We fit and replace large panes for building owners, and we build our own site equipment. We want a battery-powered tracked robot with vacuum cups that picks up a pane, carries it to its opening and sets it in place by radio control.

1. Build 40 a year for our own crews and branches.
2. Carry a pane of 800 kg with the arm drawn in, and drive with it at about 1.4 km/h.
3. Hold 100 kg with the cups 3.5 m ahead of the tracks.
4. Set an upright pane with its centre 4.5 m above the floor.
5. Pick up glass that lies flat or stands upright. At the opening, turn the pane a full circle in its own plane, swing it 40° either way and shift it 80 mm either way.
6. Take panes from 1.1 x 1.4 m upward. Crews must rearrange the cups without tools.
7. If power fails, or part of the vacuum leaks away, the pane stays held and people nearby are warned.
8. Pass empty through a doorway 1,100 mm wide and 2,100 mm high.
9. Weigh at most 2,200 kg complete. Whatever is taken off to lighten it for a trailer or a weak floor comes off by hand, at 25 kg a piece or less.
10. Drive empty on ramps of 10°, in rain and site dust.
11. Charge overnight from a 230 V, 16 A socket.
12. Our trade is cutting, folding, welding and machining steel. The mill reaches 850 x 500 mm and the press brake folds lengths up to 1,250 mm.
13. This is a middle-priced machine. Cost matters, but it comes after safe lifting.

**Design reasoning**

**What 800 kg asks of the machine**

With the boom in and level, the pane's centre lies 2.30 m ahead of the boom pivot: 800 × 9.81 × 2.30 = 18 kNm. Boom and head add about 6 kNm. About the front idlers the pane's lever is 1.07 m, or 8.4 kNm of tipping moment. At full reach the load is small and the head's own weight matters most.

**Main choices**

| Question | Chosen | Alternative | Why it loses |
|---|---|---|---|
| Standing steady | ballast over and behind the tracks' rear ends | outriggers | The machine drives with the pane, so it needs the ballast anyway |
| 3 m of telescope | three slides: 900, 1,000, 1,100 mm | two of 1,500 mm | With the first slide's 391 mm overlap the outer tube grows from 1,296 to 1,896 mm, and the pane's lever about the idlers by about half |
| Turning the pane | worm slewing drive | cylinder and crank | A crank gives no full circle, and needs a valve to hold |

**Weight low and to the rear**

The tub floor is 25.4 mm plate between the tracks. Twenty-four outer ballast plates of about 21 kg and twenty inner ones of about 8 kg make some 670 kg. They give about 9 kNm about the idlers, a little more than the pane takes. Each has a hand hold. The outer ones slide off their two bars after a spring clip is pulled from each; for the inner ones a pressure bolt is slackened and the upper bar drawn. Inclinometers on boom and chassis, and pressure transducers on the lift cylinders, feed a limiter, which allows three quarters of the tipping load. Without ballast the machine tips at 1,490 − 9,000 / (9.81 × 1.07) = 630 kg with the boom in. Far out it tips even empty: the 117 kg at 3.7 m stands for 117 / 0.75 × 9.81 × (3.7 + 0.165) = 5.9 kNm in hand, less than the ballast's 9. So switches must tell the limiter when a plate is missing, and it must then reckon with no ballast at all.

**A short boom that reaches far**

Four S355 tubes nest, from 139.7 x 177.8 down to 63.5 x 101.6 mm, all with 7.94 mm walls. The smallest sees about 10 kNm at the mouth pads with 800 kg: 10,000,000 / 57,000 mm³ = 175 MPa, half of yield. The weld at the tip's collar, and raised poses with the slides out, have still to be worked out, fatigue included.

Raw tubes vary, so the gap between two of them may lie 1.5 mm either side of 4.76. The mouth pads are therefore faced to the gap measured at each seat, leaving 0.26 mm of play. They sit in pocket plates that slide out at the mouth for service.

**Squaring the pane to its opening**

From the boom's tip outward come tilt, swing, side shift and rotation. A tilt cylinder above the tip works through rockers and a link. It is shut at 40° up and fully out at 100° down, and so ends the tilt both ways. Forces are at 180 bar; the head is taken as about 200 kg.

| Axis | Needed | Available |
|---|---|---|
| Track drive, slope of 10° alone, empty at 1,920 kg | 225 Nm each | 900 Nm; about half at full speed |
| Lift, level | 24 kNm | 2 × 3,848 mm² × 18 MPa × 0.305 m = 42 kNm; 21.5 at 60° |
| Extension at 60° | 10 kN and pad friction | 42.8 kN out, 30 in |
| Tilt, pane upright | 6.6 kNm | 13.1 level; 8.1 at -60° |
| Swing, cups down, 45°, shifted fully | 3.8 kNm | 4.0 kNm |
| Side shift, same pose | 6.6 kN | 13 kN |
| Rotation, pane 100 mm off centre | 0.8 kNm | 2.2 kNm |

Swing is ±45° by cylinder. For doorways a ball-lock pin is drawn and the head pushed 45° further by hand, so that the cup frame lies along the machine's left side.

The knuckle's sides and decks are 19.05 mm plate. With 12.7 mm they would see an estimated 245 MPa beside their welds with the pane swung and shifted; now it is 245 / 1.5 = 163 MPa. The added 4 kg take 0.75 × 4 × 3.2 / 3.9 = 2 kg from the load at 3.7 m, which leaves an estimated 117. The yoke's left side is hollowed so that the link pin's washer passes it by 6.4 mm in the transport place.

**Holding the glass**

Eight 300 mm cups hang on two cross arms. The alarm comes at 0.65 bar of vacuum, where each still pulls 63,300 mm² × 0.065 MPa = 4.1 kN. Two circuits each have a pump, reserve and check valve. Each holds the end cups of one row and the middle cups of the other, so losing one leaves the pull centred. The warning lamp and sounder have their own battery. Clamp levers and lock pins let the rows move without tools.

**Power and lines**

A 48 V, 105 Ah battery drives a 4 kW pump motor. Travel sets the flow: 2 × 12 cc × 36 × 26.7 rev/min = 23 L/min, and the 8 cc pump gives 24 at 3,000 rev/min before losses.

Hoses loop under the pivot to four steel pipes on the boom. A second valve block at the tip serves the head and the third extension, so the energy chain carries only two oil lines, two vacuum lines and two leads.

**What the shop makes**

| Pieces | Material | Process |
|---|---|---|
| Tub, column, track frames, tip, head | S355 | laser-cut plate, welded, bored where it matters |
| Boom tubes, beam, cross arms | S355 tube | sawn, drilled |
| Ballast, rear box | S235 | laser-cut, hot-dip zinc |
| Covers, tank, chain tray | S235 sheet | laser, folded |
| Pins | 42CrMo4 | turned |
| Rollers, axles | C45 | turned |
| Bushes | phosphor bronze | turned |
| Wear pads | PA6 | milled |
| Vacuum distributors | aluminium 6061-T6 | milled |
| Hood | ASA, 2.8 mm | ordered: formed on a simple tool with 4° draft, trimmed |

Several weldments are bored after welding, and two of them nearly fill the mill. The column is split 350 mm above the floor, so its upper box is 844 mm long and fits the mill; its feet are welded on afterwards. The tip is 824 mm long and is bored before it goes on its tube. The chain tray is folded 1,240 mm long, with a separate nose.

Cylinders, travel drives, belts, slewing drive, cups, valves and electrics are bought, except for the control board. That board, the hood, the cup springs and the fabric cup covers lie outside the shop's trade, and must be ordered.

**Building and servicing**

Chassis and column are welded first. Then come tracks, lift cylinders, power units, rear box, ballast, boom, head, cup frame and hood. Bolts behind the track frames are reached through plugged holes in the tub or from below. Changing the battery means taking off the hood and the power plate, which I accept for a workshop job.

**Check against the brief**

| Need | Verdict |
|---|---|
| 40 a year | not shown: the processes suit small lots, but the hours per machine must be worked out |
| 800 kg, boom in | missed until the arm ends have their added cups: without them the limiter stops at 400 kg. Standing is to be tested; estimated to tip at 1,490 kg, and three quarters of that is over 1,100 |
| 1.4 km/h | not shown: 384 mm/s leaves 4% for leakage in pump and motors; if they lose more, the pump must be larger |
| 100 kg at 3.5 m | to be tested, with the added arm ends off; estimate 117 kg at 3.7 m |
| Centre at 4.5 m | met: 1.14 + 4.53 sin 60° + 0.07 = 5.1 m; the load allowed there is still to be worked out |
| Flat and upright glass | met; cups face straight down up to 10° of lift |
| Full turn, 40°, 80 mm | met: endless, 45°, 100 mm |
| Panes from 1.1 x 1.4 m | met: the cups cover 0.95 x 1.26 m |
| Cups rearranged without tools | met for the rows, which have four places a side, with clamp levers and lock pins; missed along the arms, where each cup has only one place; plug-in arm ends with more locking holes must add others |
| Pane held with half the vacuum | flat: not shown, 4 × 63,300 × 0.065 = 16.5 kN against 7.8, and EN 13155 asks for twice the weight, 15.7; the 5% over rests on an assumed sealing area, until the added cups double the pull. Upright at 800 kg: missed, 8.2 kN at a friction of 0.5 against the same 15.7 |
| Pane held if power fails | to be tested: check valves and reserves keep the vacuum, but for how long isn't known |
| Warning | met: if vacuum or power fails, lamp and 100 dB sounder start on their own battery |
| Radio control | receiver drawn; the transmitter must be chosen and its range tested |
| Doorway | met: 465 + 513 = 978 mm wide, 1,905 high with the boom level and the added arm ends off |
| 2,200 kg | met at the estimated 1,750 kg; the thick tubes and floor may bring it to about 1,920, to be weighed with the added arm ends |
| 25 kg pieces | met: about 21 kg; the inner stack's pressure bolt needs a spanner |
| 10° ramp | to be tested; estimated to stand on 13° up to 35° of lift |
| Rain and dust | to be tested |
| Overnight charge | met: 105 Ah / 20 A = 5.3 h |
| Mill and brake | met for the bored weldments and the folds: 844 and 1,240 mm; longer pieces, such as the middle boom tubes and the beam, need two clampings for their holes |
| Cost | not costed; parts and hours must be priced before release |

Weak spots I know of:
- With eight cups, one circuit alone holds twice the weight of an upright pane only up to 400 kg: 4 × 63,300 × 0.065 × 0.5 = 8.2 kN against 7.8. So the limiter refuses heavier panes. As the 800 kg must stay, the arm ends need eight more cups: 8 × 63,300 × 0.065 × 0.5 = 16.5 kN. That is only 5% over twice the weight, so the friction of 0.5 must be measured on real panes, wet ones too; if it is lower, still more cups are needed. Tilt, swing and arms have to be worked out again with them. As the added ends come off for doorways and for full reach, the limiter must notice whether all of them are on, and stay at 400 kg if one is missing.
- At -100° of tilt and 60° of lift, 800 kg uses all the tilt torque there is at 180 bar. The limiter must bar that corner, or the cylinder must grow.
- Swing has little to spare with the cups down; if the added ends use it up, it needs a larger cylinder.
- The slewing drive's 2.2 kNm is high for its 160 mm wheel, though the pane asks far less; its maker must confirm it, and the tipping moment on its race.

The model that follows has neither the added arm ends nor the ballast switches yet. Next:
1. Draw the arm ends with their added cups and locking holes, and work out switches that notice any one plate missing from a stack, and any one arm end missing.
2. Recalculate tilt, swing and arms, and measure the cups' friction. Release waits for all of these.

design.py (build123d, millimetres) builds the pieces and their assembly, and ends with product, the parts list, where each made piece names the folder of its shop programs. Its other words: bodies: what moves as one, the first standing still; joins: how the copies of a body hold; joints: a tree, each at 0 in the pose drawn; stops: copies that meet at the end of a range; loops: pins that close a linkage; couples: gears, screws, belts and cables; rolls: how it runs on the floor; cables: drawn only; order: each copy with the way it comes from, and how far; show: about six seconds of the product at work; along: threaded on before the wire is fixed; yearly: how many are made in a year; spec: the ratings, loads, sizes and flows of such a product; drives: what moves each axis; tools: tool points with their payload; unit: two parts of one bought reducer or screw. Part 1 of 5:

FILE: design.py
"""It faces -y, and +x is its left side."""

import math
from contextlib import contextmanager
from functools import cache

from build123d import *


# Plate and sheet in stock
T1, T2, T3, T4, T5, T6, T8, T10, T13, T16, T19, T25, T32 = 0.91, 1.9, 3.04, 3.42, 4.76, 6.35, 7.94, 9.53, 12.7, 15.88, 19.05, 25.4, 31.75
PITCH = {3: 0.5, 4: 0.7, 5: 0.8, 6: 1, 8: 1.25, 10: 1.5, 12: 1.75, 16: 2, 20: 2.5}
CLEAR = {3: 3.4, 4: 4.5, 5: 5.5, 6: 6.6, 8: 9, 10: 11, 12: 13.5, 20: 21}
G14, G14_PITCH, G14_CORE, PORT_DEPTH = 13.16, 1.337, 11.8, 10  # ISO 228 G1/4
END_THREAD = (12, 24)  # in the ends of axles and bars: size, depth
SLIP = 0.4  # room in a cut hole for what is welded into it
RUN = 0.05  # a pin's clearance
SNUG, JOURNAL_PLAY = 0.03, 0.06  # that of the swing's ground pins, and of its milled journals
JIG = 0.2  # more room for a pin whose plates are bored before welding: the jig holds them in line within it. Seats of bushes and bearings are bored after welding
PRESS = 0.08  # a bush's interference; its bore is turned larger by as much, and closes as it goes in
BEARING_GRIP = 0.01  # an M7 seat's
WELD_STOCK = 0.4  # left on each side of a bore until it has been welded in

LIFT, LIFT_RANGE = 2, (-20, 60)
STROKES, OUT = (900, 1000, 1100), (0, 900, 960, 960)  # the stage that bears most keeps the longest overlap; how far each tube has come out
TILT, TILT_RANGE = -15.5, (-100, 40)
SWING, INDEX, SHIFT, ROLL = 45, 45, 100, 3

# Tracks: rubber belts 180 x 72 x 42
TRACK_X, BELT_W, BELT_PITCH, BELT_LINKS, TEETH = 375, 180, 72, 42, 12
WHEEL_Y, WHEEL_Z = (BELT_LINKS - TEETH) * BELT_PITCH / 4, 165
BELT_IN, CARCASS, LUG_GAP, TOOTH = 130, 20, 30, 17
FRAME_HALF, FRAME_FRONT, FRAME_Z = 62, -600, (88, 243)
ROLLER_Y, ROLLER_D = (-200, 70, 340), 120
ROLLER_Z = WHEEL_Z - BELT_IN + ROLLER_D / 2
AXLE_D, BEARING_D, BEARING_W, WHEEL_GAP, END_FLOAT = 25, 52, 15, 5, 0.3  # 6205 bearings
SEAL_D, SEAL_W, SPACER_GRIP = 32, 7, 0.04  # DIN 3760 shaft seals 32 x 52 x 7 run on spacers that are pressed on the axles
FRAME_T, STAYS, STAY_Z = T19, ((106, 180), (95, 30)), (115, 215)  # the frame's side plates, and the stays to the tub: radius and angle about the drive
FORK_HALF, FORK_Z, FORK_BACK = FRAME_HALF - 0.5 - T13, (105, 225), -400
BLOCK_Y, BLOCK_Z, BLOCK = (-230, -90), 195, (31.75, 50.8)
TENSIONER_L, NIPPLE_Y, FORK_PLAY = 350, -275, 0.5
FLANGE_Y, DRIVE_SPIGOT, DRIVE_PCD, HUB_D, SPROCKET_PCD = 400, 138, 170, 150, 176
IDLER_HUB_D, RAIL_Y, FRAME_TOP_Y = 76.2, (-590, -405), (-385, 380)

# Tub
TUB_HALF, TUB_Y, FLOOR_Z, TUB_TOP = 240, (-670, 715), 103.5, 322
FLOOR_T, FOOT_THREAD = T25, (8, 14)  # a thick floor keeps weight low and between the axles
ACCESS_D = 28  # socket holes in the tub's sides
TUB_IN, FLOOR_TOP = TUB_HALF - T6, FLOOR_Z + FLOOR_T
CROSS, CROSS_Y = 76.2, (-360, 250)
DECK_Z, DECK_Y = 392, (530, 850)
FRONT_SCREW_X, FRONT_SCREW_Z = 213, (150, 285)
WAY_X, WAY_Z = 205, 335  # where hoses and cables run along each side
BOX_BOLTS = [(x, 831) for x in (-250, -180, 180, 250)]

HOOD_Y, HOOD_HALF, SKIRT_HALF, HOOD_WALL, HOOD_DRAFT = (-682, 310), 233, 243, 2.8, 4
HOOD_SPINE = (400, 337, 1110, 250)  # the ellipse of its centre line: y, z, half axes
HOOD_CROWN, HOOD_CORNER, HOOD_EDGE = 2200, 42, 22
HOOD_PANELS = ((-535, 112, 0.05, -7, 26), (-515, 74, 0.04, 19, 30))  # nose y, nose radius, flare, rise, blend
SKIRT_RISE = (6, 0.075)  # the crease: height at the nose, slope
HOOD_TAB_Y, COWL_TAB_Y, TAB_HOLE = (-250, 180), 380, 16
COWL_Y, COWL_TOP, COWL_LEAN, COWL_SLOT = (312, 447), 581, 6, (148, 336)

# Column and lift
PIVOT_Y, PIVOT_Z, PIVOT_D = 690, 1140, 50
COLUMN_IN = 38.1
COLUMN_FRONT, COLUMN_BACK = ((434, 400), (634, 1065)), ((575, 450), (738, 973))
COLUMN_WAIST, WAIST_R = (925, 560), 300  # the hollow in each cheek's rear edge: it is deepest well above the back web's lower end, behind the ballast
SPLICE_Z, SPLICE_BEVEL = 350, 4  # each cheek is butt welded to a foot, below its waist, so that the column's box goes on the mill for its pivot bore
TRUNNION, LIFT_EYE = (380, 165), (305, 45)  # on the tub (y, z), and on the boom (along, up)
LIFT_PIN_D, LIFT_X, LIFT_EYE_W, LIFT_BORE, LIFT_ROD = 40, 104, 42, 70, 40
LIFT_HALF = LIFT_X + LIFT_EYE_W / 2 + 0.3
TRUNNION_D, TRUNNION_WASHER, SPRING_PIN = 60, 6, (8, 56)
PRESSURE_AT = (0, 54, 160)  # the transducer's port, on the piston side of each holding valve
PIVOT_BOSS = (76.2, 62)  # outside, bore
HOSE_X, HOSE_CLAMP, HOSE_PITCH, HOSE_CLAMP_FEET = 61, (515, 475), 25, 68  # a clamp on each cheek (y, z) holds two of the boom's hoses off its edges
CONTROL_X, CONTROL_Y, CONTROL_Z, CONTROL_H = (-22, 142), (770, 880), 762, 108
CONTROL_LIP = 18
CONTROL_SCREWS = [(x, y) for x in (CONTROL_X[0] - 11, CONTROL_X[1] + 11) for y in (790, 860)]
CONTROL_WAY, CONTROL_SLOT, STOP_X, KEY_X = (-4, 825), (13, 42), 45, 92
BOARD, BOARD_AT, STANDOFF = (120, 100, 1.6), (78, 825), 8
BOARD_HOLES = [(s * (BOARD[0] / 2 - 4), t * (BOARD[1] / 2 - 4)) for s in (1, -1) for t in (1, -1)]
PLUG_X, PLUG_Y, BUTTON_PLUG, TIP_PLUG = (-52, -39), (-34, -17, 0, 17, 34), (10, -14), (-8, 43)  # two rows of sockets: signals, and power

# Ballast and rear box
OUTER_PLATES, INNER_PLATES, BOX_HALF, BOX_IN = 12, 10, 272 + T6, 272
BALLAST_Z, BALLAST_BARS, BALLAST_BAR_D, BALLAST_HOLE = DECK_Z + T13, ((705, 525), (985, 245)), 25.4, 26.2
STACK_PLAY, JACK_AT = 8, (745, 425)  # room for the inner plates' zinc and tolerance, which a pressure bolt takes up
BALLAST_HALF, UPRIGHT_X = BOX_HALF + OUTER_PLATES * T13, BOX_IN - (INNER_PLATES + 1) * T13 - STACK_PLAY
BAR_WASHER, BAR_WASHERS, CLIP_WIRE = 4, 3, 4  # as many washers go on as the outer stack leaves room for
BAR_CLIP = BALLAST_HALF + BAR_WASHERS * BAR_WASHER + CLIP_WIRE / 2 + 0.2
BOX_FRONT, BOX_BACK, BOX_FLOOR, BOX_TOP = 805, 1170, BALLAST_Z + T6, 612
LID_Z, LID_HALF, LID_BEND, LID_SCREW_X, LID_TAB = 700, 232, 30, 205, 30
LID_WAY, LID_SLOT = (CONTROL_WAY[0], 841), (13, 29)
LID_SCREWS = [(s * LID_SCREW_X, y) for s in (1, -1) for y in (BOX_FRONT + T6 + LID_TAB / 2, BOX_BACK - T5 - LID_TAB / 2)]

TUBES = ((139.7, 177.8), (114.3, 152.4), (88.9, 127), (63.5, 101.6))
TUBE_WALL, TUBE_R, BOOM_W, BOOM_REAR = T8, 2 * T5, 176, -205
TAIL_IN, TAIL_STEP, WIRE_WAY = 5, 18, 40  # a plate in each section's tail keeps its walls square
COLLAR_U, COLLAR_STEP, COLLAR_T = 1085, 50, (T25, T32, T32)  # the first front face; each plate bears its cylinders' 50 kN at the relief valve's pressure
COLLAR_RIM, OUTER_RIM = 20, 10.5  # the outer collar's rim passes under the upper barrels
COLLAR_FACE = [COLLAR_U + k * COLLAR_STEP for k in range(3)]
TUBE_END = [face + 6 for face in COLLAR_FACE] + [1330]
RAMS = ((-118, BOOM_W), (48, 312), (-26, 312))  # the extension cylinders' axes (x, up)
RAM_D, RAM_BORE, RAM_ROD, RAM_NOSE, RAM_EAR, RAM_TIP, RAM_VALVE = 65, 55, 30, 40, 34, 24, (-165, 52)  # the valve's middle along the barrel, and its top
ROD_WAY, ROD_WASHER = 24, (21, 37, 3)  # ISO 273 coarse for M20: the pads place each section, and its rod's end finds its own place in the collar before the nut is tightened
BANJO_PORTS, FITTING_H, ELBOW = (12, 36), 26, (14, 30)  # two G1/4 ports along a banjo block; a coupling's height; an elbow's two legs
OUTLET_BANJO, INLET_BANJO = (48, 0, 30), (54, 50, 16)  # on the first and the third rod: length, and the ports' place aside and above the axis
PAD_L, PAD_W, PAD_T, PAD_HOLES, PEG_D = 80, 20, 3.6, (0, 28), 10  # each pad lies on a shim
MOUTH_PAD_L, POCKET_PITCH, POCKET_IN, POCKET_W, POCKET_SINK = 36, 50, 52, 27.2, 1.2  # a pocket plate holds two pads; its first screw from the mouth; the heads' depth under the tube's face
PAD_GAP, GAP_SCATTER, PAD_PLAY = round((TUBES[0][0] - TUBES[1][0]) / 2 - TUBE_WALL, 2), 1.5, 0.26  # between two tubes as drawn; how far raw tubes move it either way; what a new pad leaves of it
POCKET_FLOOR, MOUTH_SHIM, PAD_GRIP = 0.9, 0.3, 0.04  # in each pocket, from the tube's wall; a pad's interference on each side
POCKET_GRADES = ((4.2, T4, 1), (3.8, T3, 0), (PAD_GAP - GAP_SCATTER, 2.66, 0))  # from this measured gap up: the pocket plate's sheet, and the shims under a new pad
POCKET_PADS, POCKET_SCREWS, POCKET_HEAD = (-POCKET_PITCH / 2, POCKET_PITCH / 2), (0, POCKET_PITCH), 2.24 * 6 + 2 * POCKET_SINK  # ISO 10642 M6
CHEEK_IN = TUBES[0][0] / 2
TRAY_X, TRAY_U, TRAY_W, TRAY_H = (84, 174), (-230, 1010, 1340), 248, 24  # the tray's rear end, joint and nose
BRACKET_U, PIPE_D, FITTING_L = (-150, 350, 850, TRAY_U[1] - T6 / 2), 12.7, 56
PIPES = ((98, 220), (124, 190), (150, 220), (176, 190))  # (x, up), staggered so that a spanner goes on each union
CHAIN_X, CHAIN_H, CHAIN_PITCH, CHAIN_LOOP = (91, 167), 32, 42, (250, 52)  # the loop moves half as far as the tip: from -230 to 1270
CHAIN_FIXED, CHAIN_MOVING, CHAIN_SAG = 1315, (-470, 250), (1170, 308)
CHAIN_W, CHAIN_SCREW_X = TRAY_W + T3 + CHAIN_H / 2, (CHAIN_X[0] + 6, CHAIN_X[1] - 6)
VESSEL_U, VESSEL_W, VESSEL_D = (368, 690), 18, 80
VESSEL_FEET, STAY_U = ((0, 529), (0, 350)), 640
ANGLE_SENSOR, LENGTH_SENSOR = ((160, 95), (60, 0)), ((0, BOOM_W), (0, 96))  # middle and screws

# Tip and tilt linkage, (along, up) from the tilt pin
TIP_U, TIP_W, TIP_COLLAR = 1530, 135, -274  # with the boom in, for a throat that is deep enough in S355
NECK_IN = TUBES[3][0] / 2 + T16
NECK_ARCH, NECK_HOLLOW = (135, 96), (-190, 280, 60)  # the throat lies between them: the arch's radius and the height of its centre, and the hollow for the link's boss
CROSSING, CLIP_SLOT, CLIP_SCREWS = (-430, 222), (26.4, 8.2), ((0, 22), (20, 0))  # the vacuum lines and their lead cross under the arch, in a clip on each neck
ROCKER_AT, TILT_BASE, LINK_EAR = (-155, -5), (-740, 312), (92, 85)
ROCKER_MID, ROCKER_L, ROCKER_R, LINK_L, LINK_BOW, LINK_IN = 272, 340, 30, 267, 32, 21
PIN_D, BOSS_D, BUSH_D, BUSH_L, FLANGE_T = 30, 50.8, 38, 30, 2
BOSS_HALF, SIDE_PLAY = 61.5, 0.8
FORK_IN, PIVOT_HALF = BOSS_HALF + FLANGE_T + SIDE_PLAY, CHEEK_IN - FLANGE_T - SIDE_PLAY
KEEPER_SLOT, KEEPER_HOLES, PIN_END, KEEPER_PLAY = 5, (17, 15), 11, 0.5  # axle keeper after DIN 15058: depth in the pin; holes aside and behind its edge
PIVOT_PROUD, PIN_SUNK = 1.5, 0.5  # the pivot pin's free end stands out of its cheek; a capped end lies below the fork's face, so that its washer bears on the plate
MANIFOLD_U, MANIFOLD_TOP, MANIFOLD_SCREWS = (-300, -228), 106, ((-240, 38), (-240, 92))
THIRD_PORTS = [(TIP_COLLAR - INLET_BANJO[0] + u, 50) for u in BANJO_PORTS]  # in the back of the head's valve block, for the third extension
SOLENOIDS, FIFTH_SOLENOID = ((-298, 22), (28, 28)), (-256, 8)  # low on that block, so that they pass under the lines at the tray's nose
SHIFT_CHECKS = ((-298, 76), (28, 0))  # the side shift's two pilot-operated check valves
GAUGES, LAMP_AT = ((-270, 82), (-270, 38)), (-266, -8)  # on the vacuum block

# Head, forward from the tilt pin
KNUCKLE_FACE, KNUCKLE_H, KING_A, KING_HALF = 135, 83, 235, 94
KNUCKLE_T, KNUCKLE_HALF, KNUCKLE_SIDE_H = T19, FORK_IN + T19 + 6, KNUCKLE_H + 4  # decks and sides reach past each other, so that the decks' push and pull go straight through the face
TILLER, TILLER_H, SWING_BASE, SWING_EYE = 75, KNUCKLE_H + 0.3, (-260, 58), 56
JOURNAL_D = 50  # the king boss's ends, on which the tillers sit
INDEX_D, INDEX_R, TILLER_TAIL = 25, 75, 30  # a ball-lock pin holds the tillers to the knuckle, in the working or the transport place
YOKE_IN, YOKE_HALF, YOKE_WEB, YOKE_REAR = KING_HALF + FLANGE_T + SIDE_PLAY, 250, 115, 94.5
BAR_A, BAR_H, BAR_D, GUIDE_D = 160, 60, 38.1, 46
CARRIAGE_X, CARRIAGE_A, SHIFT_D = 115, 36, 50
CARRIAGE_H, LINES_A, LINES_WAY = BAR_H + 39, 27, (15, 40)  # a clip under the carriage holds the vacuum lines behind its plate, and they turn into the union through a notch
SHIFT_END = YOKE_HALF + T19 + 36  # the hose nipples on the ends of the side shift's rod
SLEW_L, SLEW_PCD, RING_PCD, WORM_AT, SLEW_RATIO = 90, 140, 130, (104, 42), 62
SLEW_BOLTS = [(SLEW_PCD / 2 * math.cos(math.radians(a)), SLEW_PCD / 2 * math.sin(math.radians(a))) for a in range(0, 360, 60)]
RING_BOLTS = [(RING_PCD / 2 * math.cos(math.radians(a)), RING_PCD / 2 * math.sin(math.radians(a))) for a in (45, 90, 135, 225, 270, 315)]
UNION_D, UNION_L, UNION_KEY, UNION_SCREWS, UNION_PORT = 44, 80, 10, (54, 0), 5  # the rotary vacuum union in the ring's bore

# Cup frame
BEAM, BEAM_L, BEAM_HOLE, SLEEVE, SLEEVE_L, ROW_X, STOP_BOLT_X = 63.5, 1600, 25, 76.2, 110, 325, 765
ARM, ARM_L, ARM_WALL, HOLDER, HOLDER_L = 50.8, 1100, T5, 63.5, 80
PLAY = (SLEEVE - 2 * T5 - BEAM) / 2  # a clamp lever draws its sleeve over by this much
DOG_D, ROW_PLACES = 7, (ROW_X, 455, 585, 700)  # the levers' dog points enter holes, and the rows lock at these places
LOCK_D, LOCK_WIRE = 10, 2.5
LOCK_HOLES = [s * (x - PLAY) for s in (1, -1) for x in ROW_PLACES]
CUP_D, CUP_PITCH, CUP_PORT = 300, 320, 70
CUP_Y = [(1.5 - k) * CUP_PITCH for k in range(4)]
SOCKET_L, SOCKET_FLANGE, STEM_D, STEM_L = 28, 4, 16, 25
BALL_D, BALL_SEAT, BALL_W, BALL_RING, STEM_WAY = 25, 30, 14, 10, 32  # each stem slides in a GE 16 spherical plain bearing
CUP_BOSS, CUP_DISC, CUP_H, CLOTH = 8, 8, 30, 1
CUP_SPRING = (3.5, 44, SOCKET_L - SOCKET_FLANGE + STEM_L - BALL_W + CUP_BOSS)
DISTRIBUTOR, DISTRIBUTOR_X, DISTRIBUTOR_SCREWS = (38.1, 50.8, 25.4), 90, ((-13, 17), (13, -17))

# Under the hood and in the rear box: middles (x, y) and screw patterns
MOTOR_AT, MOTOR_FEET, MOTOR_H, PUMP_PCD = (-75, -535), (160, 194), 95, 106
BATTERY_AT, BATTERY, BATTERY_FEET, BATTERY_TOP = (-25, -155), (380, 270, 230), (300, 294), (160, 150)
TANK_AT, TANK, TANK_FEET = (-25, 110), (340, 170, 295), (372, 120)
ON_TANK = {"Return filter": ((10, 0), (100, 0), 66), "Breather": ((-110, 0), (0, 70), 40), "Suction elbow": ((120, 0), (56, 0), 28), "Drain tee": ((120, 56), (44, 0), 16)}  # middle, screws, hole
PLATE_AT, PLATE = (60, -190), (230, 180)
PLATE_ON_BATTERY = (PLATE_AT[0] - BATTERY_AT[0], PLATE_AT[1] - BATTERY_AT[1])
INVERTER_AT, INVERTER_FEET, INVERTER = (-128, 215), (130, 100), (106, 116)  # (x, z) in the tub's back plate, with its fins in the open air
VENT_Y, VENT_Z = (-560, -430), range(200, 300, 18)  # air for the pump motor comes in behind the tracks, and leaves by the deck's well
CLAMP_Y, CLAMP_Z, CLAMP_FEET = (-305, 410), 254, 116  # for the heavy cables, on the tub's right wall
TILT_SENSOR_AT, EARTH_AT = (80, 640), (-155, 1146)  # (x, z) on the box's front, (x, y) on its floor
ON_PLATE = {"Contactor": ((-30, 45), (66, 0)), "Fuse holder": ((40, 10), (0, 84)), "Charger fuse": ((75, 10), (0, 84)), "Converter fuse": ((-96, 0), (0, 84)),
            "Converter": ((-30, -42), (0, 70))}
IN_BOX = {"Valve bank": ((-20, 925), (302, 70)), "Charger": ((-120, 1068), (220, 70)), "Vacuum pump A": ((45, 1068), (0, 104)), "Vacuum pump B": ((125, 1068), (0, 104))}
ON_WALL, PANEL_HOLE, PANEL_SCREWS = {"Isolator": (-205, 570), "Charging inlet": (-105, 570), "Receiver": (165, 590)}, 40, (64, 0)


def spread(at, pattern):
    """The two or four screws of a pattern (across, along) about a middle."""
    return sorted({(at[0] + s * pattern[0] / 2, at[1] + t * pattern[1] / 2) for s in (1, -1) for t in (1, -1)})


def polar(r, degrees, about=(0, 0)):
    return about[0] + r * math.cos(math.radians(degrees)), about[1] + r * math.sin(math.radians(degrees))


def bearing_of(a, b):
    return math.degrees(math.atan2(b[1] - a[1], b[0] - a[0]))


def turned(point, degrees, about=(0, 0)):
    return polar(math.hypot(*point), bearing_of((0, 0), point) + degrees, about)


def circle_of(pcd, count, about=(0, 0), first=0):
    return [polar(pcd / 2, first + 360 * k / count, about) for k in range(count)]


def rocker_angle(tilt):
    ear = turned(LINK_EAR, tilt)
    span = math.dist(ROCKER_AT, ear)
    return bearing_of(ROCKER_AT, ear) + math.degrees(math.acos((ROCKER_MID**2 + span**2 - LINK_L**2) / (2 * ROCKER_MID * span)))


def lift_eye(lift):
    along, up = turned(LIFT_EYE, lift)
    return PIVOT_Y - along, PIVOT_Z + up


def pin_spans(length, now, ends):
    """A cylinder from pin to pin: shut, as it stands, and open."""
    return min(map(length, ends)), length(now), max(map(length, ends))


LIFT_SPAN = pin_spans(lambda a: math.dist(TRUNNION, lift_eye(a)), LIFT, LIFT_RANGE)
TILT_SPAN = pin_spans(lambda a: math.dist(TILT_BASE, polar(ROCKER_L, rocker_angle(a), ROCKER_AT)), TILT, TILT_RANGE)
SWING_SPAN = pin_spans(lambda a: math.dist(SWING_BASE, polar(TILLER, 90 + a)), 0, (-SWING, SWING))
INDEX_HOLES = [polar(INDEX_R, s * INDEX / 2 - 90) for s in (1, -1)]
DRIVE_BOLTS = circle_of(DRIVE_PCD, 6, (WHEEL_Y, WHEEL_Z))
ACCESS_HOLES = [(y, z) for y, z in DRIVE_BOLTS if z > FLOOR_TOP] + [(y, BLOCK_Z) for y in BLOCK_Y]


# ---------------------------------------------------------------- sketching aids


def joined(points):
    """A face from a ring of corners, each one point or the three points of an arc."""
    edges = []
    for here, then in zip(points, points[1:] + points[:1]):
        if len(here) == 3:
            edges.append(Edge.make_three_point_arc(*here))
        if math.dist(here[-1], then[0]) > 1e-6:
            edges.append(Edge.make_line(here[-1], then[0]))
    face = Face(Wire(edges))
    return face if face.normal_at().Z > 0 else -face


def outline(*corners):
    """A face through corners (x, y), or (x, y, r): rounded by r, or chamfered by -r."""
    points = []
    for before, here, after in zip(corners[-1:] + corners, corners, corners[1:] + corners[:1]):
        p, r = Vector(*here[:2]), here[2] if len(here) > 2 else 0
        a, b = ((Vector(*q[:2]) - p).normalized() for q in (before, after))
        half = math.radians(a.get_angle(b)) / 2
        if r > 0:
            ring = [[p + a * (r / math.tan(half)), p + (a + b).normalized() * (r / math.sin(half) - r), p + b * (r / math.tan(half))]]
        else:
            ring = [[p - a * r], [p - b * r]] if r else [[p]]
        points += [[(v.X, v.Y) for v in corner] for corner in ring]
    return joined(points)


def around(*circles):
    """A face drawn tight round circles (x, y, r), anticlockwise; a negative r is a hollow."""
    ways = [bearing_of(a, b) + math.degrees(math.asin((a[2] - b[2]) / math.dist(a[:2], b[:2]))) for a, b in zip(circles, circles[1:] + circles[:1])]
    points = []
    for (x, y, r), coming, going in zip(circles, ways[-1:] + ways, ways):
        sweep = (going - coming) % 360 - 360 * (r < 0)
        points.append([polar(r, coming - 90 + f * sweep, (x, y)) for f in (0, 0.5, 1)] if r else [(x, y)])
    return joined(points)


def panel(x0, x1, y0, y1, r=0):
    return outline((x0, y0, r), (x1, y0, r), (x1, y1, r), (x0, y1, r))


def mirrored(*corners):
    """The corners of a right half, and their images on the left."""
    return *corners, *((-c[0], *c[1:]) for c in reversed(corners) if c[0])


def profile(*corners):
    """Half a section (r, z) to revolve about z."""
    return Plane.XZ * outline(*corners)


def strip(thickness, radius, *corners):
    """The section of a folded sheet: one face runs through the corners, and the metal lies to its left."""
    ways = [bearing_of(a, b) for a, b in zip(corners, corners[1:])]
    near, far = [corners[0]], [polar(thickness, ways[0] + 90, corners[0])]
    for corner, coming, going in zip(corners[1:], ways, ways[1:]):
        turn = (going - coming + 180) % 360 - 180
        near.append((*corner, radius + thickness * (turn > 0)))
        far.append((*polar(thickness / math.cos(math.radians(turn / 2)), coming + turn / 2 + 90, corner), radius + thickness * (turn < 0)))
    return outline(*near, corners[-1], polar(thickness, ways[-1] + 90, corners[-1]), *reversed(far))


def tube_section(width, height, wall):
    """A hollow section; all those in stock have the same corner radius."""
    with BuildSketch() as sketch:
        RectangleRounded(width, height, TUBE_R)
        RectangleRounded(width - 2 * wall, height - 2 * wall, TUBE_R - wall, mode=Mode.SUBTRACT)
    return sketch.sketch


def holes(d, *places):
    with Locations(*places):
        Circle(d / 2, mode=Mode.SUBTRACT)


def cut_out(*faces):
    add(list(faces), mode=Mode.SUBTRACT)


def rod(d, start, end, mode=Mode.ADD):
    way = Vector(end) - Vector(start)
    add(Solid.make_cylinder(d / 2, way.length, Plane(start, z_dir=way)), mode=mode)


def bore(d, start, end):
    rod(d, start, end, Mode.SUBTRACT)


def block(x0, x1, y0, y1, z0, z1, r=0, mode=Mode.ADD):
    add(Solid.extrude(Pos(0, 0, z0) * panel(x0, x1, y0, y1, r), (0, 0, z1 - z0)), mode=mode)


def tapped(size, depth, mouth, way, pitch=None):
    """A blind thread, with the tap drill three pitches deeper."""
    pitch = pitch or PITCH[size]
    core, floor = round(size - pitch, 1) / 2, depth + 3 * pitch
    hole = profile((0, 0), (size / 2, 0), (size / 2, depth), (core, depth), (core, floor), (0, floor + 0.6 * core))
    add(Plane(mouth, z_dir=way) * Solid.revolve(hole, 360, Axis.Z), mode=Mode.SUBTRACT)


def hexagon(flats, z0, z1, at=(0, 0)):
    add(Solid.extrude(Pos(0, 0, z0) * outline(*circle_of(flats / math.cos(math.pi / 6), 6, at)), (0, 0, z1 - z0)))


def keeper_holes(at, degrees, pin=PIN_D):
    """The two screws of the keeper that lies that way from a pin."""
    return [turned((pin / 2 - KEEPER_SLOT + KEEPER_HOLES[1], s * KEEPER_HOLES[0]), degrees, at) for s in (1, -1)]


def flank(x, thickness):
    """Where a plate lies that stands beside a link, from x outward to the left."""
    return Plane((x + thickness, 0, 0), x_dir=(0, 0, 1), z_dir=(-1, 0, 0))


# ---------------------------------------------------------------- tracks; side plates are drawn in (y, z)


def frame_side(back):
    add(outline((FRAME_FRONT, FRAME_Z[0], 12), (back, FRAME_Z[0]), (back, FRAME_Z[1]), (FRAME_FRONT, FRAME_Z[1], 12)))
    with Locations(*[(y, ROLLER_Z) for y in ROLLER_Y]):
        Circle(28)
    holes(CLEAR[12], *[(y, ROLLER_Z) for y in ROLLER_Y], *[(y, BLOCK_Z) for y in BLOCK_Y])


def make_track_outer_plate():
    with BuildPart() as part:
        with BuildSketch():
            frame_side(WHEEL_Y)
            holes(304, (WHEEL_Y, WHEEL_Z))
        extrude(amount=FRAME_T)
    return part.part


def make_track_inner_plate():
    with BuildPart() as part:
        with BuildSketch():
            frame_side(FLANGE_Y)
            holes(25, (NIPPLE_Y, BLOCK_Z))  # for the grease gun
        extrude(amount=FRAME_T)
    return part.part


def make_drive_flange():
    """Bored for the final drive's spigot, then butt welded to the inner plate."""
    with BuildPart() as part:
        with BuildSketch():
            add(panel(FLANGE_Y, WHEEL_Y, *FRAME_Z))
            with Locations((WHEEL_Y, WHEEL_Z)):
                Circle(112)
            holes(DRIVE_SPIGOT + JIG, (WHEEL_Y, WHEEL_Z))
            holes(CLEAR[10], *DRIVE_BOLTS)
        extrude(amount=FRAME_T)
    return part.part


def make_drive_stay():
    with BuildPart() as part:
        extrude(panel(TUB_HALF, TRACK_X - FRAME_HALF - FRAME_T, *STAY_Z), T10)
    return part.part


def make_track_top_plate():
    with BuildPart() as part:
        extrude(panel(-FRAME_HALF, FRAME_HALF, *FRAME_TOP_Y), T10)
    return part.part


def make_fork_rail():
    with BuildPart() as part:
        extrude(panel(-T13 / 2, T13 / 2, -T13 / 2, T13 / 2), RAIL_Y[1] - RAIL_Y[0])
    return part.part


def make_fork_arm():
    half, back = (FORK_Z[1] - FORK_Z[0]) / 2, WHEEL_Y + FORK_BACK
    with BuildPart() as part:
        extrude(outline((-40, -half, 20), (back, -half), (back, half), (-40, half, 20)), T13)
        with Locations((0, 0, T13)):
            CounterSinkHole(CLEAR[12] / 2, 13.5, counter_sink_angle=90)  # ISO 10642 M12
    return part.part


def make_fork_back():
    with BuildPart() as part:
        with BuildSketch():
            add(panel(-FORK_HALF - T13, FORK_HALF + T13, *FORK_Z, 3))
            holes(20, (0, BLOCK_Z))
        extrude(amount=T19)
    return part.part


def make_tension_block():
    with BuildPart() as part:
        extrude(panel(-BLOCK[0] / 2, BLOCK[0] / 2, -BLOCK[1] / 2, BLOCK[1] / 2), FRAME_HALF, both=True)
        bore(CLEAR[20], (-BLOCK[0], 0, 0), (BLOCK[0], 0, 0))
        for s in (1, -1):
            tapped(*END_THREAD, (0, 0, s * FRAME_HALF), (0, 0, -s))
    return part.part


def bearing_seats(half, stock=0):
    """The bore of a wheel, downward: a seat for a seal and a 6205 at each end."""
    r, floor = (BEARING_D - BEARING_GRIP) / 2, half - SEAL_W - BEARING_W
    seat, lead = r - stock, 0.5 + stock
    return (seat, half, -lead), (seat, floor), (r - 3, floor), (r - 3, -floor), (seat, -floor), (seat, -half, -lead)


def make_roller():
    half, tread = FRAME_HALF - WHEEL_GAP, LUG_GAP / 2 - 3
    with BuildPart() as part:
        revolve(profile((35, -half, -1), (35, -tread - 2), (ROLLER_D / 2, -tread, -1.5), (ROLLER_D / 2, tread, -1.5), (35, tread + 2), (35, half, -1), *bearing_seats(half)), Axis.Z)
    return part.part


def make_idler_hub(stock=0):
    """Its seats are bored once the disc is welded on."""
    half = FORK_HALF - WHEEL_GAP
    with BuildPart() as part:
        revolve(profile((IDLER_HUB_D / 2, -half, -1), (IDLER_HUB_D / 2, half, -1), *bearing_seats(half, stock)), Axis.Z)
    return part.part


def make_idler_disc():
    with BuildPart() as part:
        with BuildSketch():
            Circle(BELT_IN)
            holes(IDLER_HUB_D + SLIP, (0, 0))
            holes(52, *circle_of(168, 6))
        extrude(amount=T25)
    return part.part


def tapped_shaft(d, half):
    """A shaft with an M12 thread in each end."""
    with BuildPart() as part:
        revolve(profile((0, -half), (d / 2, -half, -1), (d / 2, half, -1), (0, half)), Axis.Z)
        for s in (1, -1):
            tapped(*END_THREAD, (0, 0, s * half), (0, 0, -s))
    return part.part


def make_roller_axle():
    """One bolt goes through it from outside, into a nut that is welded on the frame's inner plate."""
    r = (AXLE_D - 0.02) / 2
    with BuildPart() as part:
        revolve(profile((CLEAR[12] / 2, -FRAME_HALF), (r, -FRAME_HALF, -1), (r, FRAME_HALF, -1), (CLEAR[12] / 2, FRAME_HALF)), Axis.Z)
    return part.part


def make_idler_axle():
    return tapped_shaft(AXLE_D - 0.02, FORK_HALF)


def make_axle_spacer():
    """Pressed on the axle, it stands still and lets nothing pass under the seal."""
    r, long = (AXLE_D - 0.02 - SPACER_GRIP) / 2, SEAL_W + WHEEL_GAP - END_FLOAT
    with BuildPart() as part:
        revolve(profile((r, 0, -0.5), (SEAL_D / 2, 0, -1), (SEAL_D / 2, long, -1), (r, long, -0.5)), Axis.Z)
    return part.part


def make_sprocket():
    with BuildPart() as part:
        with BuildSketch():
            Circle(BELT_IN)
            with PolarLocations(0, TEETH):
                add(outline((BELT_IN - 6, -18), (BELT_IN + TOOTH, -6, 4), (BELT_IN + TOOTH, 6, 4), (BELT_IN - 6, 18)))
            holes(HUB_D + 1, (0, 0))
            holes(CLEAR[10], *circle_of(SPROCKET_PCD, 6))
        extrude(amount=T19)
    return part.part


# ---------------------------------------------------------------- tub, column and rear box


FOOT_BOLTS = [*spread(MOTOR_AT, MOTOR_FEET), *spread(BATTERY_AT, BATTERY_FEET), *spread(TANK_AT, TANK_FEET)]


def make_tub_floor():
    with BuildPart() as part:
        with BuildSketch():
            add(panel(-TUB_HALF, TUB_HALF, *TUB_Y))
            holes(16, *spread((0, 520), (300, 0)))  # drains
        extrude(amount=FLOOR_T)
        for at in FOOT_BOLTS:
            tapped(*FOOT_THREAD, (*at, FLOOR_T), (0, 0, -1))
    return part.part


def make_tub_side():
    notch = CROSS / 2 + SLIP / 2
    with BuildPart() as part:
        with BuildSketch():
            add(outline((TUB_Y[0], FLOOR_TOP), (TUB_Y[1], FLOOR_TOP), (TUB_Y[1], 270), (DECK_Y[1], DECK_Z - 15), (DECK_Y[1], DECK_Z), (DECK_Y[0], DECK_Z), (DECK_Y[0], TUB_TOP, 2), (TUB_Y[0], TUB_TOP)))
            cut_out(*[panel(y - notch, y + notch, 0, FLOOR_TOP + CROSS, 2 * T5) for y in CROSS_Y])
            holes(58, (WHEEL_Y, WHEEL_Z + 4))  # for the travel drive's hoses
            holes(ACCESS_D, *ACCESS_HOLES)
            cut_out(*[panel(*VENT_Y, z - 4, z + 4, 4) for z in VENT_Z])
            holes(5, *[p for y in CLAMP_Y for p in spread((y, CLAMP_Z), (0, CLAMP_FEET))])
        extrude(amount=T6)
    return part.part


def make_cross_member():
    with BuildPart() as part:
        extrude(tube_section(CROSS, CROSS, T5), TRACK_X - FRAME_HALF - FRAME_T, both=True)
        bore(6, (0, 0, 0), (0, CROSS, 0))  # vent
    return part.part


def make_tub_back():
    with BuildPart() as part:
        with BuildSketch():
            add(panel(-TUB_IN, TUB_IN, FLOOR_TOP, DECK_Z))
            cut_out(*[panel(x - 45, x + 45, WAY_Z - 40, WAY_Z + 40, 8) for x in (WAY_X + 20, -WAY_X - 20)])
            holes(5, *spread(INVERTER_AT, INVERTER_FEET))
            with Locations(INVERTER_AT):
                RectangleRounded(INVERTER[0] + 2, INVERTER[1] + 2, 6, mode=Mode.SUBTRACT)
        extrude(amount=T10)
    return part.part


def make_front_lug():
    with BuildPart() as part:
        with BuildSketch():
            inner = 2 * FRONT_SCREW_X - TUB_IN - 8
            add(outline((inner, FLOOR_TOP), (TUB_IN, FLOOR_TOP), (TUB_IN, TUB_TOP - 8), (inner, TUB_TOP - 8, 10)))
            holes(10, *[(FRONT_SCREW_X, z) for z in FRONT_SCREW_Z])
        extrude(amount=T13)
    return part.part


def make_front_plate():
    with BuildPart() as part:
        with BuildSketch():
            add(outline(*mirrored((TUB_HALF, FLOOR_Z, 14), (TUB_HALF, TUB_TOP, 3))))
            holes(CLEAR[10], *[(s * FRONT_SCREW_X, z) for s in (1, -1) for z in FRONT_SCREW_Z])
        extrude(amount=T10)
    return part.part


def make_hood_tab():
    with BuildPart() as part:
        with BuildSketch():
            add(outline(*mirrored((18, 0.4), (18, TAB_HOLE + 9, 6))))
            holes(6, (0, TAB_HOLE))
        extrude(amount=T6)
    return part.part


def column_side(keep):
    """The column's outline above the splice, or below it."""
    foot, back = CROSS_Y[1] + CROSS / 2, TUB_Y[1] - T10
    add(around((foot, FLOOR_TOP, 0), (back, FLOOR_TOP, 0), (back, 290, 0), (*COLUMN_WAIST, -WAIST_R), (COLUMN_BACK[1][0] - 40, COLUMN_BACK[1][1], 40),
               (PIVOT_Y, PIVOT_Z, 54), (*COLUMN_FRONT[1], 0), (345, 310, -60), (foot, 230, 0)))
    cut_out(panel(0, 2 * PIVOT_Y, *((0, SPLICE_Z) if keep == Keep.TOP else (SPLICE_Z, 2 * PIVOT_Z))))


def make_column_cheek():
    with BuildPart() as part:
        with BuildSketch():
            column_side(Keep.TOP)
            holes(PIVOT_BOSS[0] + SLIP, (PIVOT_Y, PIVOT_Z))
            holes(5, *spread(HOSE_CLAMP, (0, HOSE_CLAMP_FEET)))
        extrude(amount=T10)
    return part.part


def make_column_foot(bevel=SPLICE_BEVEL):
    """Its top edge is bevelled on both sides, and is welded through to the cheek."""
    with BuildPart() as part:
        with BuildSketch():
            column_side(Keep.BOTTOM)
            holes(TRUNNION_D + SLIP, TRUNNION)
        extrude(amount=T10)
        if bevel:
            chamfer(part.faces().sort_by(Axis.Y)[-1].edges().filter_by(Axis.X), bevel)
    return part.part


def column_web(ends):
    with BuildPart() as part:
        extrude(panel(-COLUMN_IN, COLUMN_IN, 0, round(math.dist(*ends))), T8)
    return part.part


def make_column_front():
    return column_web(COLUMN_FRONT)


def make_column_back():
    return column_web(COLUMN_BACK)


def boss(outside, inside, half, stock=0):
    """It takes a bush in each end, and grease between them."""
    r, lead = inside / 2 - stock, 0.5 + stock
    with BuildPart() as part:
        revolve(profile((r, -half, -lead), (outside / 2, -half, -1), (outside / 2, half, -1), (r, half, -lead)), Axis.Z)
        bore(6, (0, 0, 0), (0, -outside, 0))
    return part.part


def make_pivot_boss():
    return boss(*PIVOT_BOSS, PIVOT_HALF)


TRUNNION_PIN_X = LIFT_HALF + TRUNNION_WASHER + SPRING_PIN[0] / 2 + 0.1


def make_trunnion():
    r, shoulder, end = (LIFT_PIN_D - RUN) / 2, 2 * LIFT_X - LIFT_HALF, TRUNNION_PIN_X + 10
    with BuildPart() as part:
        revolve(profile((0, -end), (r, -end, -1), (r, -shoulder), (TRUNNION_D / 2, -shoulder, -1), (TRUNNION_D / 2, shoulder, -1), (r, shoulder), (r, end, -1), (0, end)), Axis.Z)
        for s in (1, -1):
            bore(SPRING_PIN[0], (0, -r, s * TRUNNION_PIN_X), (0, r, s * TRUNNION_PIN_X))
    return part.part


def cable_slot(halves, grown=0):
    x, y = (half + grown for half in halves)
    return panel(-x, x, -y, y, 6 + grown)


def make_control_shelf():
    """Its fork lies along the column's cheeks."""
    root = COLUMN_BACK[0][0] + (COLUMN_BACK[1][0] - COLUMN_BACK[0][0]) * (CONTROL_Z - COLUMN_BACK[0][1]) / (COLUMN_BACK[1][1] - COLUMN_BACK[0][1]) + 3
    left, right, cheek = CONTROL_X[1] + CONTROL_LIP + 4, CONTROL_X[0] - CONTROL_LIP - 4, COLUMN_IN + T10
    with BuildPart() as part:
        with BuildSketch():
            add(panel(right, left, CONTROL_Y[0] - 4, CONTROL_Y[1] + 4, 6))
            add(panel(-cheek - 14, cheek + 14, root - 50, CONTROL_Y[0] + 8, 4))
            cut_out(panel(-cheek, cheek, root - 60, root))
            holes(5, *CONTROL_SCREWS)
            holes(3, *[(BOARD_AT[0] + x, BOARD_AT[1] + y) for x, y in BOARD_HOLES])
            cut_out(Pos(*CONTROL_WAY) * cable_slot(CONTROL_SLOT))
        extrude(amount=T5)
    return part.part


def make_deck():
    front, back = DECK_Y
    with BuildPart() as part:
        with BuildSketch():
            well = [(UPRIGHT_X - 3, TUB_Y[1] - T10 - 3, 8), (UPRIGHT_X - 3, front, 3)]
            add(outline(*mirrored(*well, (BALLAST_HALF, front, 6), (BALLAST_HALF, 620, 6), (BOX_HALF, 620, 6), (BOX_HALF, back, 6))))
            holes(12, *BOX_BOLTS)
        extrude(amount=T13)
    return part.part


def make_ballast_upright():
    with BuildPart() as part:
        with BuildSketch():
            add(around((600, BALLAST_Z, 0), (790, BALLAST_Z, 0), (*BALLAST_BARS[0], 36)))
            holes(BALLAST_HOLE, BALLAST_BARS[0])
            holes(12, JACK_AT)
        extrude(amount=T13)
    return part.part


def hand_hold(y, z):
    cut_out(panel(y - 60, y + 60, z - 15, z + 15, 15))


def make_inner_ballast():
    with BuildPart() as part:
        with BuildSketch():
            add(panel(DECK_Y[0], BOX_FRONT - 5, BALLAST_Z, LID_Z, 8))
            hand_hold(675, 660)
            holes(BALLAST_HOLE, BALLAST_BARS[0])
        extrude(amount=T13)
    return part.part


def make_outer_ballast():
    arch = BALLAST_Z - WHEEL_Z
    with BuildPart() as part:
        with BuildSketch():
            add(around((DECK_Y[0] + 5, BALLAST_Z + 5, 5), (625, WHEEL_Z, -arch), (872, 215, 10), (1010, 225, 20), (1185, 305, 20), (1242, BOX_TOP - 10, 10), (DECK_Y[0] + 10, BOX_TOP - 10, 10)))
            hand_hold(955, 576)
            holes(BALLAST_HOLE, *BALLAST_BARS)
        extrude(amount=T13)
    return part.part


def make_ballast_bar():
    with BuildPart() as part:
        Cylinder(BALLAST_BAR_D / 2, 2 * BAR_CLIP + 16)
        for s in (1, -1):
            bore(CLIP_WIRE + 0.5, (-BALLAST_BAR_D, 0, s * BAR_CLIP), (BALLAST_BAR_D, 0, s * BAR_CLIP))
    return part.part


def make_end_washer():
    with BuildPart() as part:
        with BuildSketch():
            Circle(24)
            holes(CLEAR[12], (0, 0))
        extrude(amount=T5)
    return part.part

def make_box_side():
    with BuildPart() as part:
        with BuildSketch():
            add(outline((DECK_Y[0], BALLAST_Z, 5), (900, BALLAST_Z, 30), (950, 210, 25), (1020, 210, 25), (BOX_BACK, BALLAST_Z - 10, 3), (BOX_BACK, BOX_TOP, 3), (DECK_Y[0], BOX_TOP, 10)))
            holes(BALLAST_HOLE, *BALLAST_BARS)
        extrude(amount=T6)
    return part.part


def gable():
    return outline(*mirrored((BOX_IN, BOX_FLOOR), (BOX_IN, BOX_TOP), (LID_HALF, LID_Z - T2, LID_BEND)))


def make_box_front():
    with BuildPart() as part:
        with BuildSketch():
            add(gable())
            cut_out(panel(-125, 125, BOX_FLOOR + 15, BOX_FLOOR + 175, 10))  # hose way
            holes(5, *spread(TILT_SENSOR_AT, ANGLE_SENSOR[1]))
        extrude(amount=T6)
    return part.part


def make_box_back():
    with BuildPart() as part:
        with BuildSketch():
            add(gable())
            holes(PANEL_HOLE + 1, *ON_WALL.values())
            holes(5, *[p for at in ON_WALL.values() for p in spread(at, PANEL_SCREWS)])
            cut_out(*[panel(-45, 105, z - 6, z + 6, 6) for z in range(470, 650, 30)])  # vents
        extrude(amount=T5)
    return part.part


def make_box_floor():
    with BuildPart() as part:
        with BuildSketch():
            add(panel(-BOX_IN, BOX_IN, BOX_FRONT, BOX_BACK))
            holes(CLEAR[12], *BOX_BOLTS)
            cut_out(*[panel(x - 23, x + 23, 875, 970, 8) for x in (WAY_X, -WAY_X)])
            holes(6, *[p for unit in IN_BOX.values() for p in spread(*unit)], EARTH_AT)
        extrude(amount=T6)
    return part.part


def make_lid_tab():
    with BuildPart() as part:
        with BuildSketch():
            Rectangle(20, LID_TAB)
            holes(6, (0, 0))
        extrude(amount=T6)
    return part.part


# ---------------------------------------------------------------- oil tank and power plate


def make_tank_half():
    with BuildPart() as part:
        extrude(strip(T3, 4, *TANK_FOLD), TANK[2])
    return part.part


def make_tank_base():
    with BuildPart() as part:
        with BuildSketch():
            RectangleRounded(TANK_FEET[0] + 26, TANK[1] + 12, 8)
            holes(CLEAR[8], *spread((0, 0), TANK_FEET))
        extrude(amount=T8)
    return part.part


def make_tank_top():
    with BuildPart() as part:
        with BuildSketch():
            RectangleRounded(TANK[0] + 12, TANK[1] + 12, 8)
            for at, screws, hole in ON_TANK.values():
                holes(hole + 1, at)
                holes(6, *spread(at, screws))
        extrude(amount=T6)
    return part.part


def make_power_plate():
    with BuildPart() as part:
        with BuildSketch():
            RectangleRounded(*PLATE, 8)
            holes(CLEAR[6], *spread((0, 0), BATTERY_TOP))
            holes(5, *[p for unit in ON_PLATE.values() for p in spread(*unit)])
        extrude(amount=T8)
    return part.part


def make_control_board():
    with BuildPart() as part:
        with BuildSketch():
            Rectangle(*BOARD[:2])
            holes(3.2, *BOARD_HOLES)
        extrude(amount=BOARD[2])
    return part.part


# ---------------------------------------------------------------- hood and covers


def roof_height(x, y):
    """The hood's top: an ellipse along, a crown across, and a tongue that stands in a horseshoe."""
    y0, z0, long, high = HOOD_SPINE
    z = z0 + high * math.sqrt(1 - ((y - y0) / long) ** 2) - x * x / (2 * HOOD_CROWN)
    ease = lambda t: 0.5 - 0.5 * math.cos(math.pi * min(max(t, 0), 1))
    for nose, radius, flare, rise, blend in HOOD_PANELS:
        inside = radius + flare * max(y - nose, 0) - math.hypot(x, min(y - nose, 0))
        z += rise * ease(inside / blend) * ease((150 - y) / 750)
    return z


def roof(inset):
    """That top as a face, inset below it."""
    def point(x, y):
        slope = Vector(roof_height(x - 0.5, y) - roof_height(x + 0.5, y), roof_height(x, y - 0.5) - roof_height(x, y + 0.5), 1)
        return Vector(x, y, roof_height(x, y)) - slope.normalized() * inset

    across = range(-252, 253, 12)
    stations = [-694 + 11 * k + 0.0086 * k**3 for k in range(43)]
    return Shell.make_loft([Wire(Edge.make_spline([point(x, y) for x in across], parameters=list(range(len(across))))) for y in stations]).face()


def hood_walls(half, front, inset):
    """Drafted walls that rise from below the tub's edge, and run on past the hood's rear edge."""
    lean = math.radians(HOOD_DRAFT)
    grow = 20 * math.tan(lean) - inset / math.cos(lean)
    x, y, r = half + grow, front - grow, HOOD_CORNER + grow
    plan = outline(*mirrored((x, y, r), (x, HOOD_Y[1] + 60)))
    return extrude(Pos(0, 0, TUB_TOP - 20) * plan, 330, taper=HOOD_DRAFT, mode=Mode.PRIVATE)


@cache
def hood_body(inset):
    """All that lies within the hood's outer face, less inset."""
    crown = min(hood_walls(HOOD_HALF, HOOD_Y[0] + 3, inset).split(roof(inset), Keep.ALL), key=lambda s: s.center().Z)
    top = max(crown.faces(), key=lambda f: f.center().Z)
    crown = crown.fillet(HOOD_EDGE - inset, top.edges().sort_by(Axis.Y)[:-1])
    shoulder = TUB_TOP + SKIRT_RISE[0] - inset * math.sqrt(5)
    section = outline(*mirrored((260, shoulder - 160), *[(x, shoulder + 2 * (SKIRT_HALF - x)) for x in (260, 215)]))
    ramp = Solid.extrude(Plane.XZ.offset(-HOOD_Y[0] - 1) * section, (0, 1100, 1100 * SKIRT_RISE[1]))
    return crown.fuse(hood_walls(SKIRT_HALF, HOOD_Y[0] + 8, inset) & ramp).clean()


def tab_seat(side, y, lean, wall):
    """Where a hood tab stands on the tub's edge: its z points outward, against the cover's inner face."""
    out = Vector(side * math.cos(math.radians(lean)), 0, math.sin(math.radians(lean)))
    return Location(Plane((side * (SKIRT_HALF - wall / math.cos(math.radians(lean))), y, TUB_TOP), x_dir=(0, side, 0), z_dir=out))


HOOD_TABS = [tab_seat(s, y, HOOD_DRAFT, HOOD_WALL) for s in (1, -1) for y in HOOD_TAB_Y]
COWL_TABS = [tab_seat(s, COWL_TAB_Y, COWL_LEAN, T2) for s in (1, -1)]


def tab_holes(tabs):
    for tab in tabs:
        bore(CLEAR[6], (tab * Pos(0, TAB_HOLE, -2)).position, (tab * Pos(0, TAB_HOLE, 8)).position)


def make_hood():
    outer, inner = hood_body(0), hood_body(HOOD_WALL)
    with BuildPart() as part:
        add(outer - inner)
        block(-300, 300, HOOD_Y[0] - 20, HOOD_Y[1], TUB_TOP + 0.5, 700, mode=Mode.INTERSECT)
        tab_holes(HOOD_TABS)
    return part.part


# Folded covers are drawn in (x, z), and run from their rear edge forward.
COWL_FOOT = polar(2, 90 + COWL_LEAN, (SKIRT_HALF - T2 / math.cos(math.radians(COWL_LEAN)), TUB_TOP))
COWL_FOLD = mirrored(COWL_FOOT, (COWL_FOOT[0] - (COWL_TOP - COWL_FOOT[1]) * math.tan(math.radians(COWL_LEAN)), COWL_TOP))[::-1]
LID_FOLD = mirrored(polar(3, bearing_of((BOX_IN, BOX_TOP), (LID_HALF, LID_Z - T2)), (BOX_IN, BOX_TOP)), (LID_HALF, LID_Z - T2))[::-1]
CONTROL_HOOD = ((CONTROL_X[0], 0), (CONTROL_X[0], CONTROL_H), (CONTROL_X[1] - 30, CONTROL_H), (CONTROL_X[1], CONTROL_H - 30), (CONTROL_X[1], 0))
CONTROL_FOLD = ((CONTROL_X[0] - CONTROL_LIP, 0), *CONTROL_HOOD, (CONTROL_X[1] + CONTROL_LIP, 0))
TANK_FOLD = mirrored((TANK[0] / 2, 0), (TANK[0] / 2, TANK[1] / 2))
TRAY_FOLD = ((TRAY_X[0], TRAY_W + TRAY_H), (TRAY_X[0], TRAY_W), (TRAY_X[1], TRAY_W), (TRAY_X[1], TRAY_W + TRAY_H))


def make_cowl():
    with BuildPart() as part:
        extrude(Plane.XZ.offset(-COWL_Y[1]) * strip(T2, HOOD_EDGE, *COWL_FOLD), COWL_Y[1] - COWL_Y[0])
        block(-COWL_SLOT[0], COWL_SLOT[0], COWL_SLOT[1], COWL_Y[1] + 40, COWL_TOP - 5, COWL_TOP + 5, 25, Mode.SUBTRACT)
        tab_holes(COWL_TABS)
    return part.part


def make_box_lid():
    with BuildPart() as part:
        extrude(Plane.XZ.offset(-BOX_BACK - 4) * strip(T2, LID_BEND, *LID_FOLD), BOX_BACK + 4 - BOX_FRONT)
        with Locations(*[(x, y, LID_Z) for x, y in LID_SCREWS]):
            Hole(CLEAR[6] / 2)
        extrude(Pos(*LID_WAY, LID_Z) * cable_slot(LID_SLOT), 5, both=True, mode=Mode.SUBTRACT)
    return part.part


def make_control_cover():
    with BuildPart() as part:
        extrude(Plane.XZ.offset(-CONTROL_Y[1]) * strip(T2, 2, *CONTROL_FOLD), CONTROL_Y[1] - CONTROL_Y[0])
        for x, y in CONTROL_SCREWS:
            bore(CLEAR[5], (x, y, -1), (x, y, 5))
        for x in (STOP_X, KEY_X):
            bore(22.5, (x, BOARD_AT[1], CONTROL_H - 1), (x, BOARD_AT[1], CONTROL_H + 5))  # IEC 60947-5-1, 22 mm
    return part.part


def make_control_end():
    with BuildPart() as part:
        extrude(outline(CONTROL_HOOD[0], *[(*p, 2) for p in CONTROL_HOOD[1:-1]], CONTROL_HOOD[-1]), T2)
    return part.part


# ---------------------------------------------------------------- boom: x left, y up, z along it; flank plates are drawn in (along, up)


def tube_start(k):
    return BOOM_REAR + (5 + (k - 1) * TAIL_STEP if k else 0)


def pad_seats(k, mouth):
    """The eight seats that tube k has for pads, outside at its tail or inside at its mouth: two on each face, near the corners.
    A seat's z points into the tube's wall, and its x away from the tube's end."""
    sliding = TUBES[k + mouth]
    u, along = (TUBE_END[k] - POCKET_IN, -1) if mouth else (tube_start(k) + PAD_L / 2 + 1, 1)
    seats = []
    for out in (Vector(1, 0), Vector(0, 1), Vector(-1, 0), Vector(0, -1)):
        face, aside = TUBES[k][bool(out.Y)] / 2 - TUBE_WALL * mouth, sliding[bool(out.X)] / 2 - TUBE_R - PAD_W / 2
        aside = max(aside, (POCKET_W + SLIP) / 2 * mouth)
        seats += [Location(Plane(out * face + Vector(out.Y, out.X) * (s * aside) + (0, BOOM_W, u), x_dir=(0, 0, along), z_dir=out * -along)) for s in (1, -1)]
    return seats


def pad_holes(k, mouth):
    """The holes for those pads' pegs or their pocket plates' screws, each from the tube's outer face inward."""
    if not 1 <= k + mouth <= 3:
        return []
    return [Plane(at * Pos(x, 0, TUBE_WALL * mouth) * Rot(180 * mouth, 0, 0)) for at in pad_seats(k, mouth) for x in (POCKET_SCREWS if mouth else PAD_HOLES)]


def boom_tube(k):
    with BuildPart() as part:
        extrude(Pos(0, BOOM_W, tube_start(k)) * tube_section(*TUBES[k], TUBE_WALL), TUBE_END[k] - tube_start(k))
        for hole in pad_holes(k, False):
            bore(PEG_D, hole.origin - hole.z_dir, hole.origin + hole.z_dir * (TUBE_WALL + 1))
        for hole in pad_holes(k, True):
            with Locations(Location(hole) * Rot(180, 0, 0)):
                CounterSinkHole(CLEAR[6] / 2, POCKET_HEAD / 2, TUBE_WALL + 1, 90)
    return part.part


def make_outer_boom():
    return boom_tube(0)


def make_first_section():
    return boom_tube(1)


def make_second_section():
    return boom_tube(2)


def make_third_section():
    return boom_tube(3)


def tail_plate(k, hole):
    with BuildPart() as part:
        with BuildSketch():
            add(tube_outline(k, -TUBE_WALL - SLIP / 2, 2))
            holes(hole, LENGTH_SENSOR[0])
        extrude(amount=T10)
    return part.part


def make_first_tail():
    return tail_plate(1, WIRE_WAY)


def make_second_tail():
    return tail_plate(2, WIRE_WAY)


def make_third_tail():
    """The measuring wire's eye screws into it."""
    return tail_plate(3, 6)


def pad_outline(long=PAD_L, grown=0):
    x, y = long / 2 + grown, PAD_W / 2 + grown
    return panel(-x, x, -y, y, 3 + grown)


def mouth_stack(gap):
    """What goes into a seat with this gap: the pocket plate's sheet, the shims under each pad, and the thickness to which the pads are faced.
    The gap is half the difference between the mouth's inside and the widest place of the tube that slides in it."""
    sheet, shims = next((sheet, shims) for least, sheet, shims in POCKET_GRADES if gap >= least)
    return sheet, shims, round(gap - PAD_PLAY - POCKET_FLOOR - shims * MOUTH_SHIM, 2)


def make_pocket_plate(gap=PAD_GAP):
    """Screwed to the inside of a tube's wall, it takes the drag of two pads both ways. They are pressed into its pockets, and it slides in and out at the mouth with them."""
    sheet = mouth_stack(gap)[0]
    with BuildPart() as part:
        with BuildSketch():
            add(panel(1 - POCKET_IN, POCKET_PITCH + 8, -POCKET_W / 2, POCKET_W / 2, 3))
            holes(6, *[(x, 0) for x in POCKET_SCREWS])
        extrude(amount=sheet)
        with BuildSketch(Plane.XY.offset(POCKET_FLOOR)):
            with Locations(*[(x, 0) for x in POCKET_PADS]):
                add(pad_outline(MOUTH_PAD_L))
        extrude(amount=sheet, mode=Mode.SUBTRACT)
    return part.part


def make_mouth_pad(gap=PAD_GAP):
    """Faced from a thick blank to the gap that is measured at its seat."""
    with BuildPart() as part:
        extrude(pad_outline(MOUTH_PAD_L, PAD_GRIP), -mouth_stack(gap)[2])
    return part.part


def make_mouth_shim():
    """Shut in under a pad. More go in as the pad wears, as long as 1.6 of it stays in its pocket; then a new pad is faced to the gap."""
    with BuildPart() as part:
        extrude(pad_outline(MOUTH_PAD_L, -0.2), MOUTH_SHIM)
    return part.part


def make_wide_pad():
    """Shut in between two tubes, it is carried along by its pegs. For a gap that is too narrow even without a shim, it is faced thinner."""
    with BuildPart() as part:
        extrude(pad_outline(), -PAD_T)
        with Locations(*[(x, 0) for x in PAD_HOLES]):
            Cylinder(PEG_D / 2 + 0.04, 6, align=(Align.CENTER, Align.CENTER, Align.MIN))
    return part.part


def make_pad_shim():
    """None to three go under a tail pad, as the tubes measure and as the pad wears."""
    with BuildPart() as part:
        with BuildSketch():
            add(pad_outline())
            holes(CLEAR[10], *[(x, 0) for x in PAD_HOLES])
        extrude(amount=T1)
    return part.part
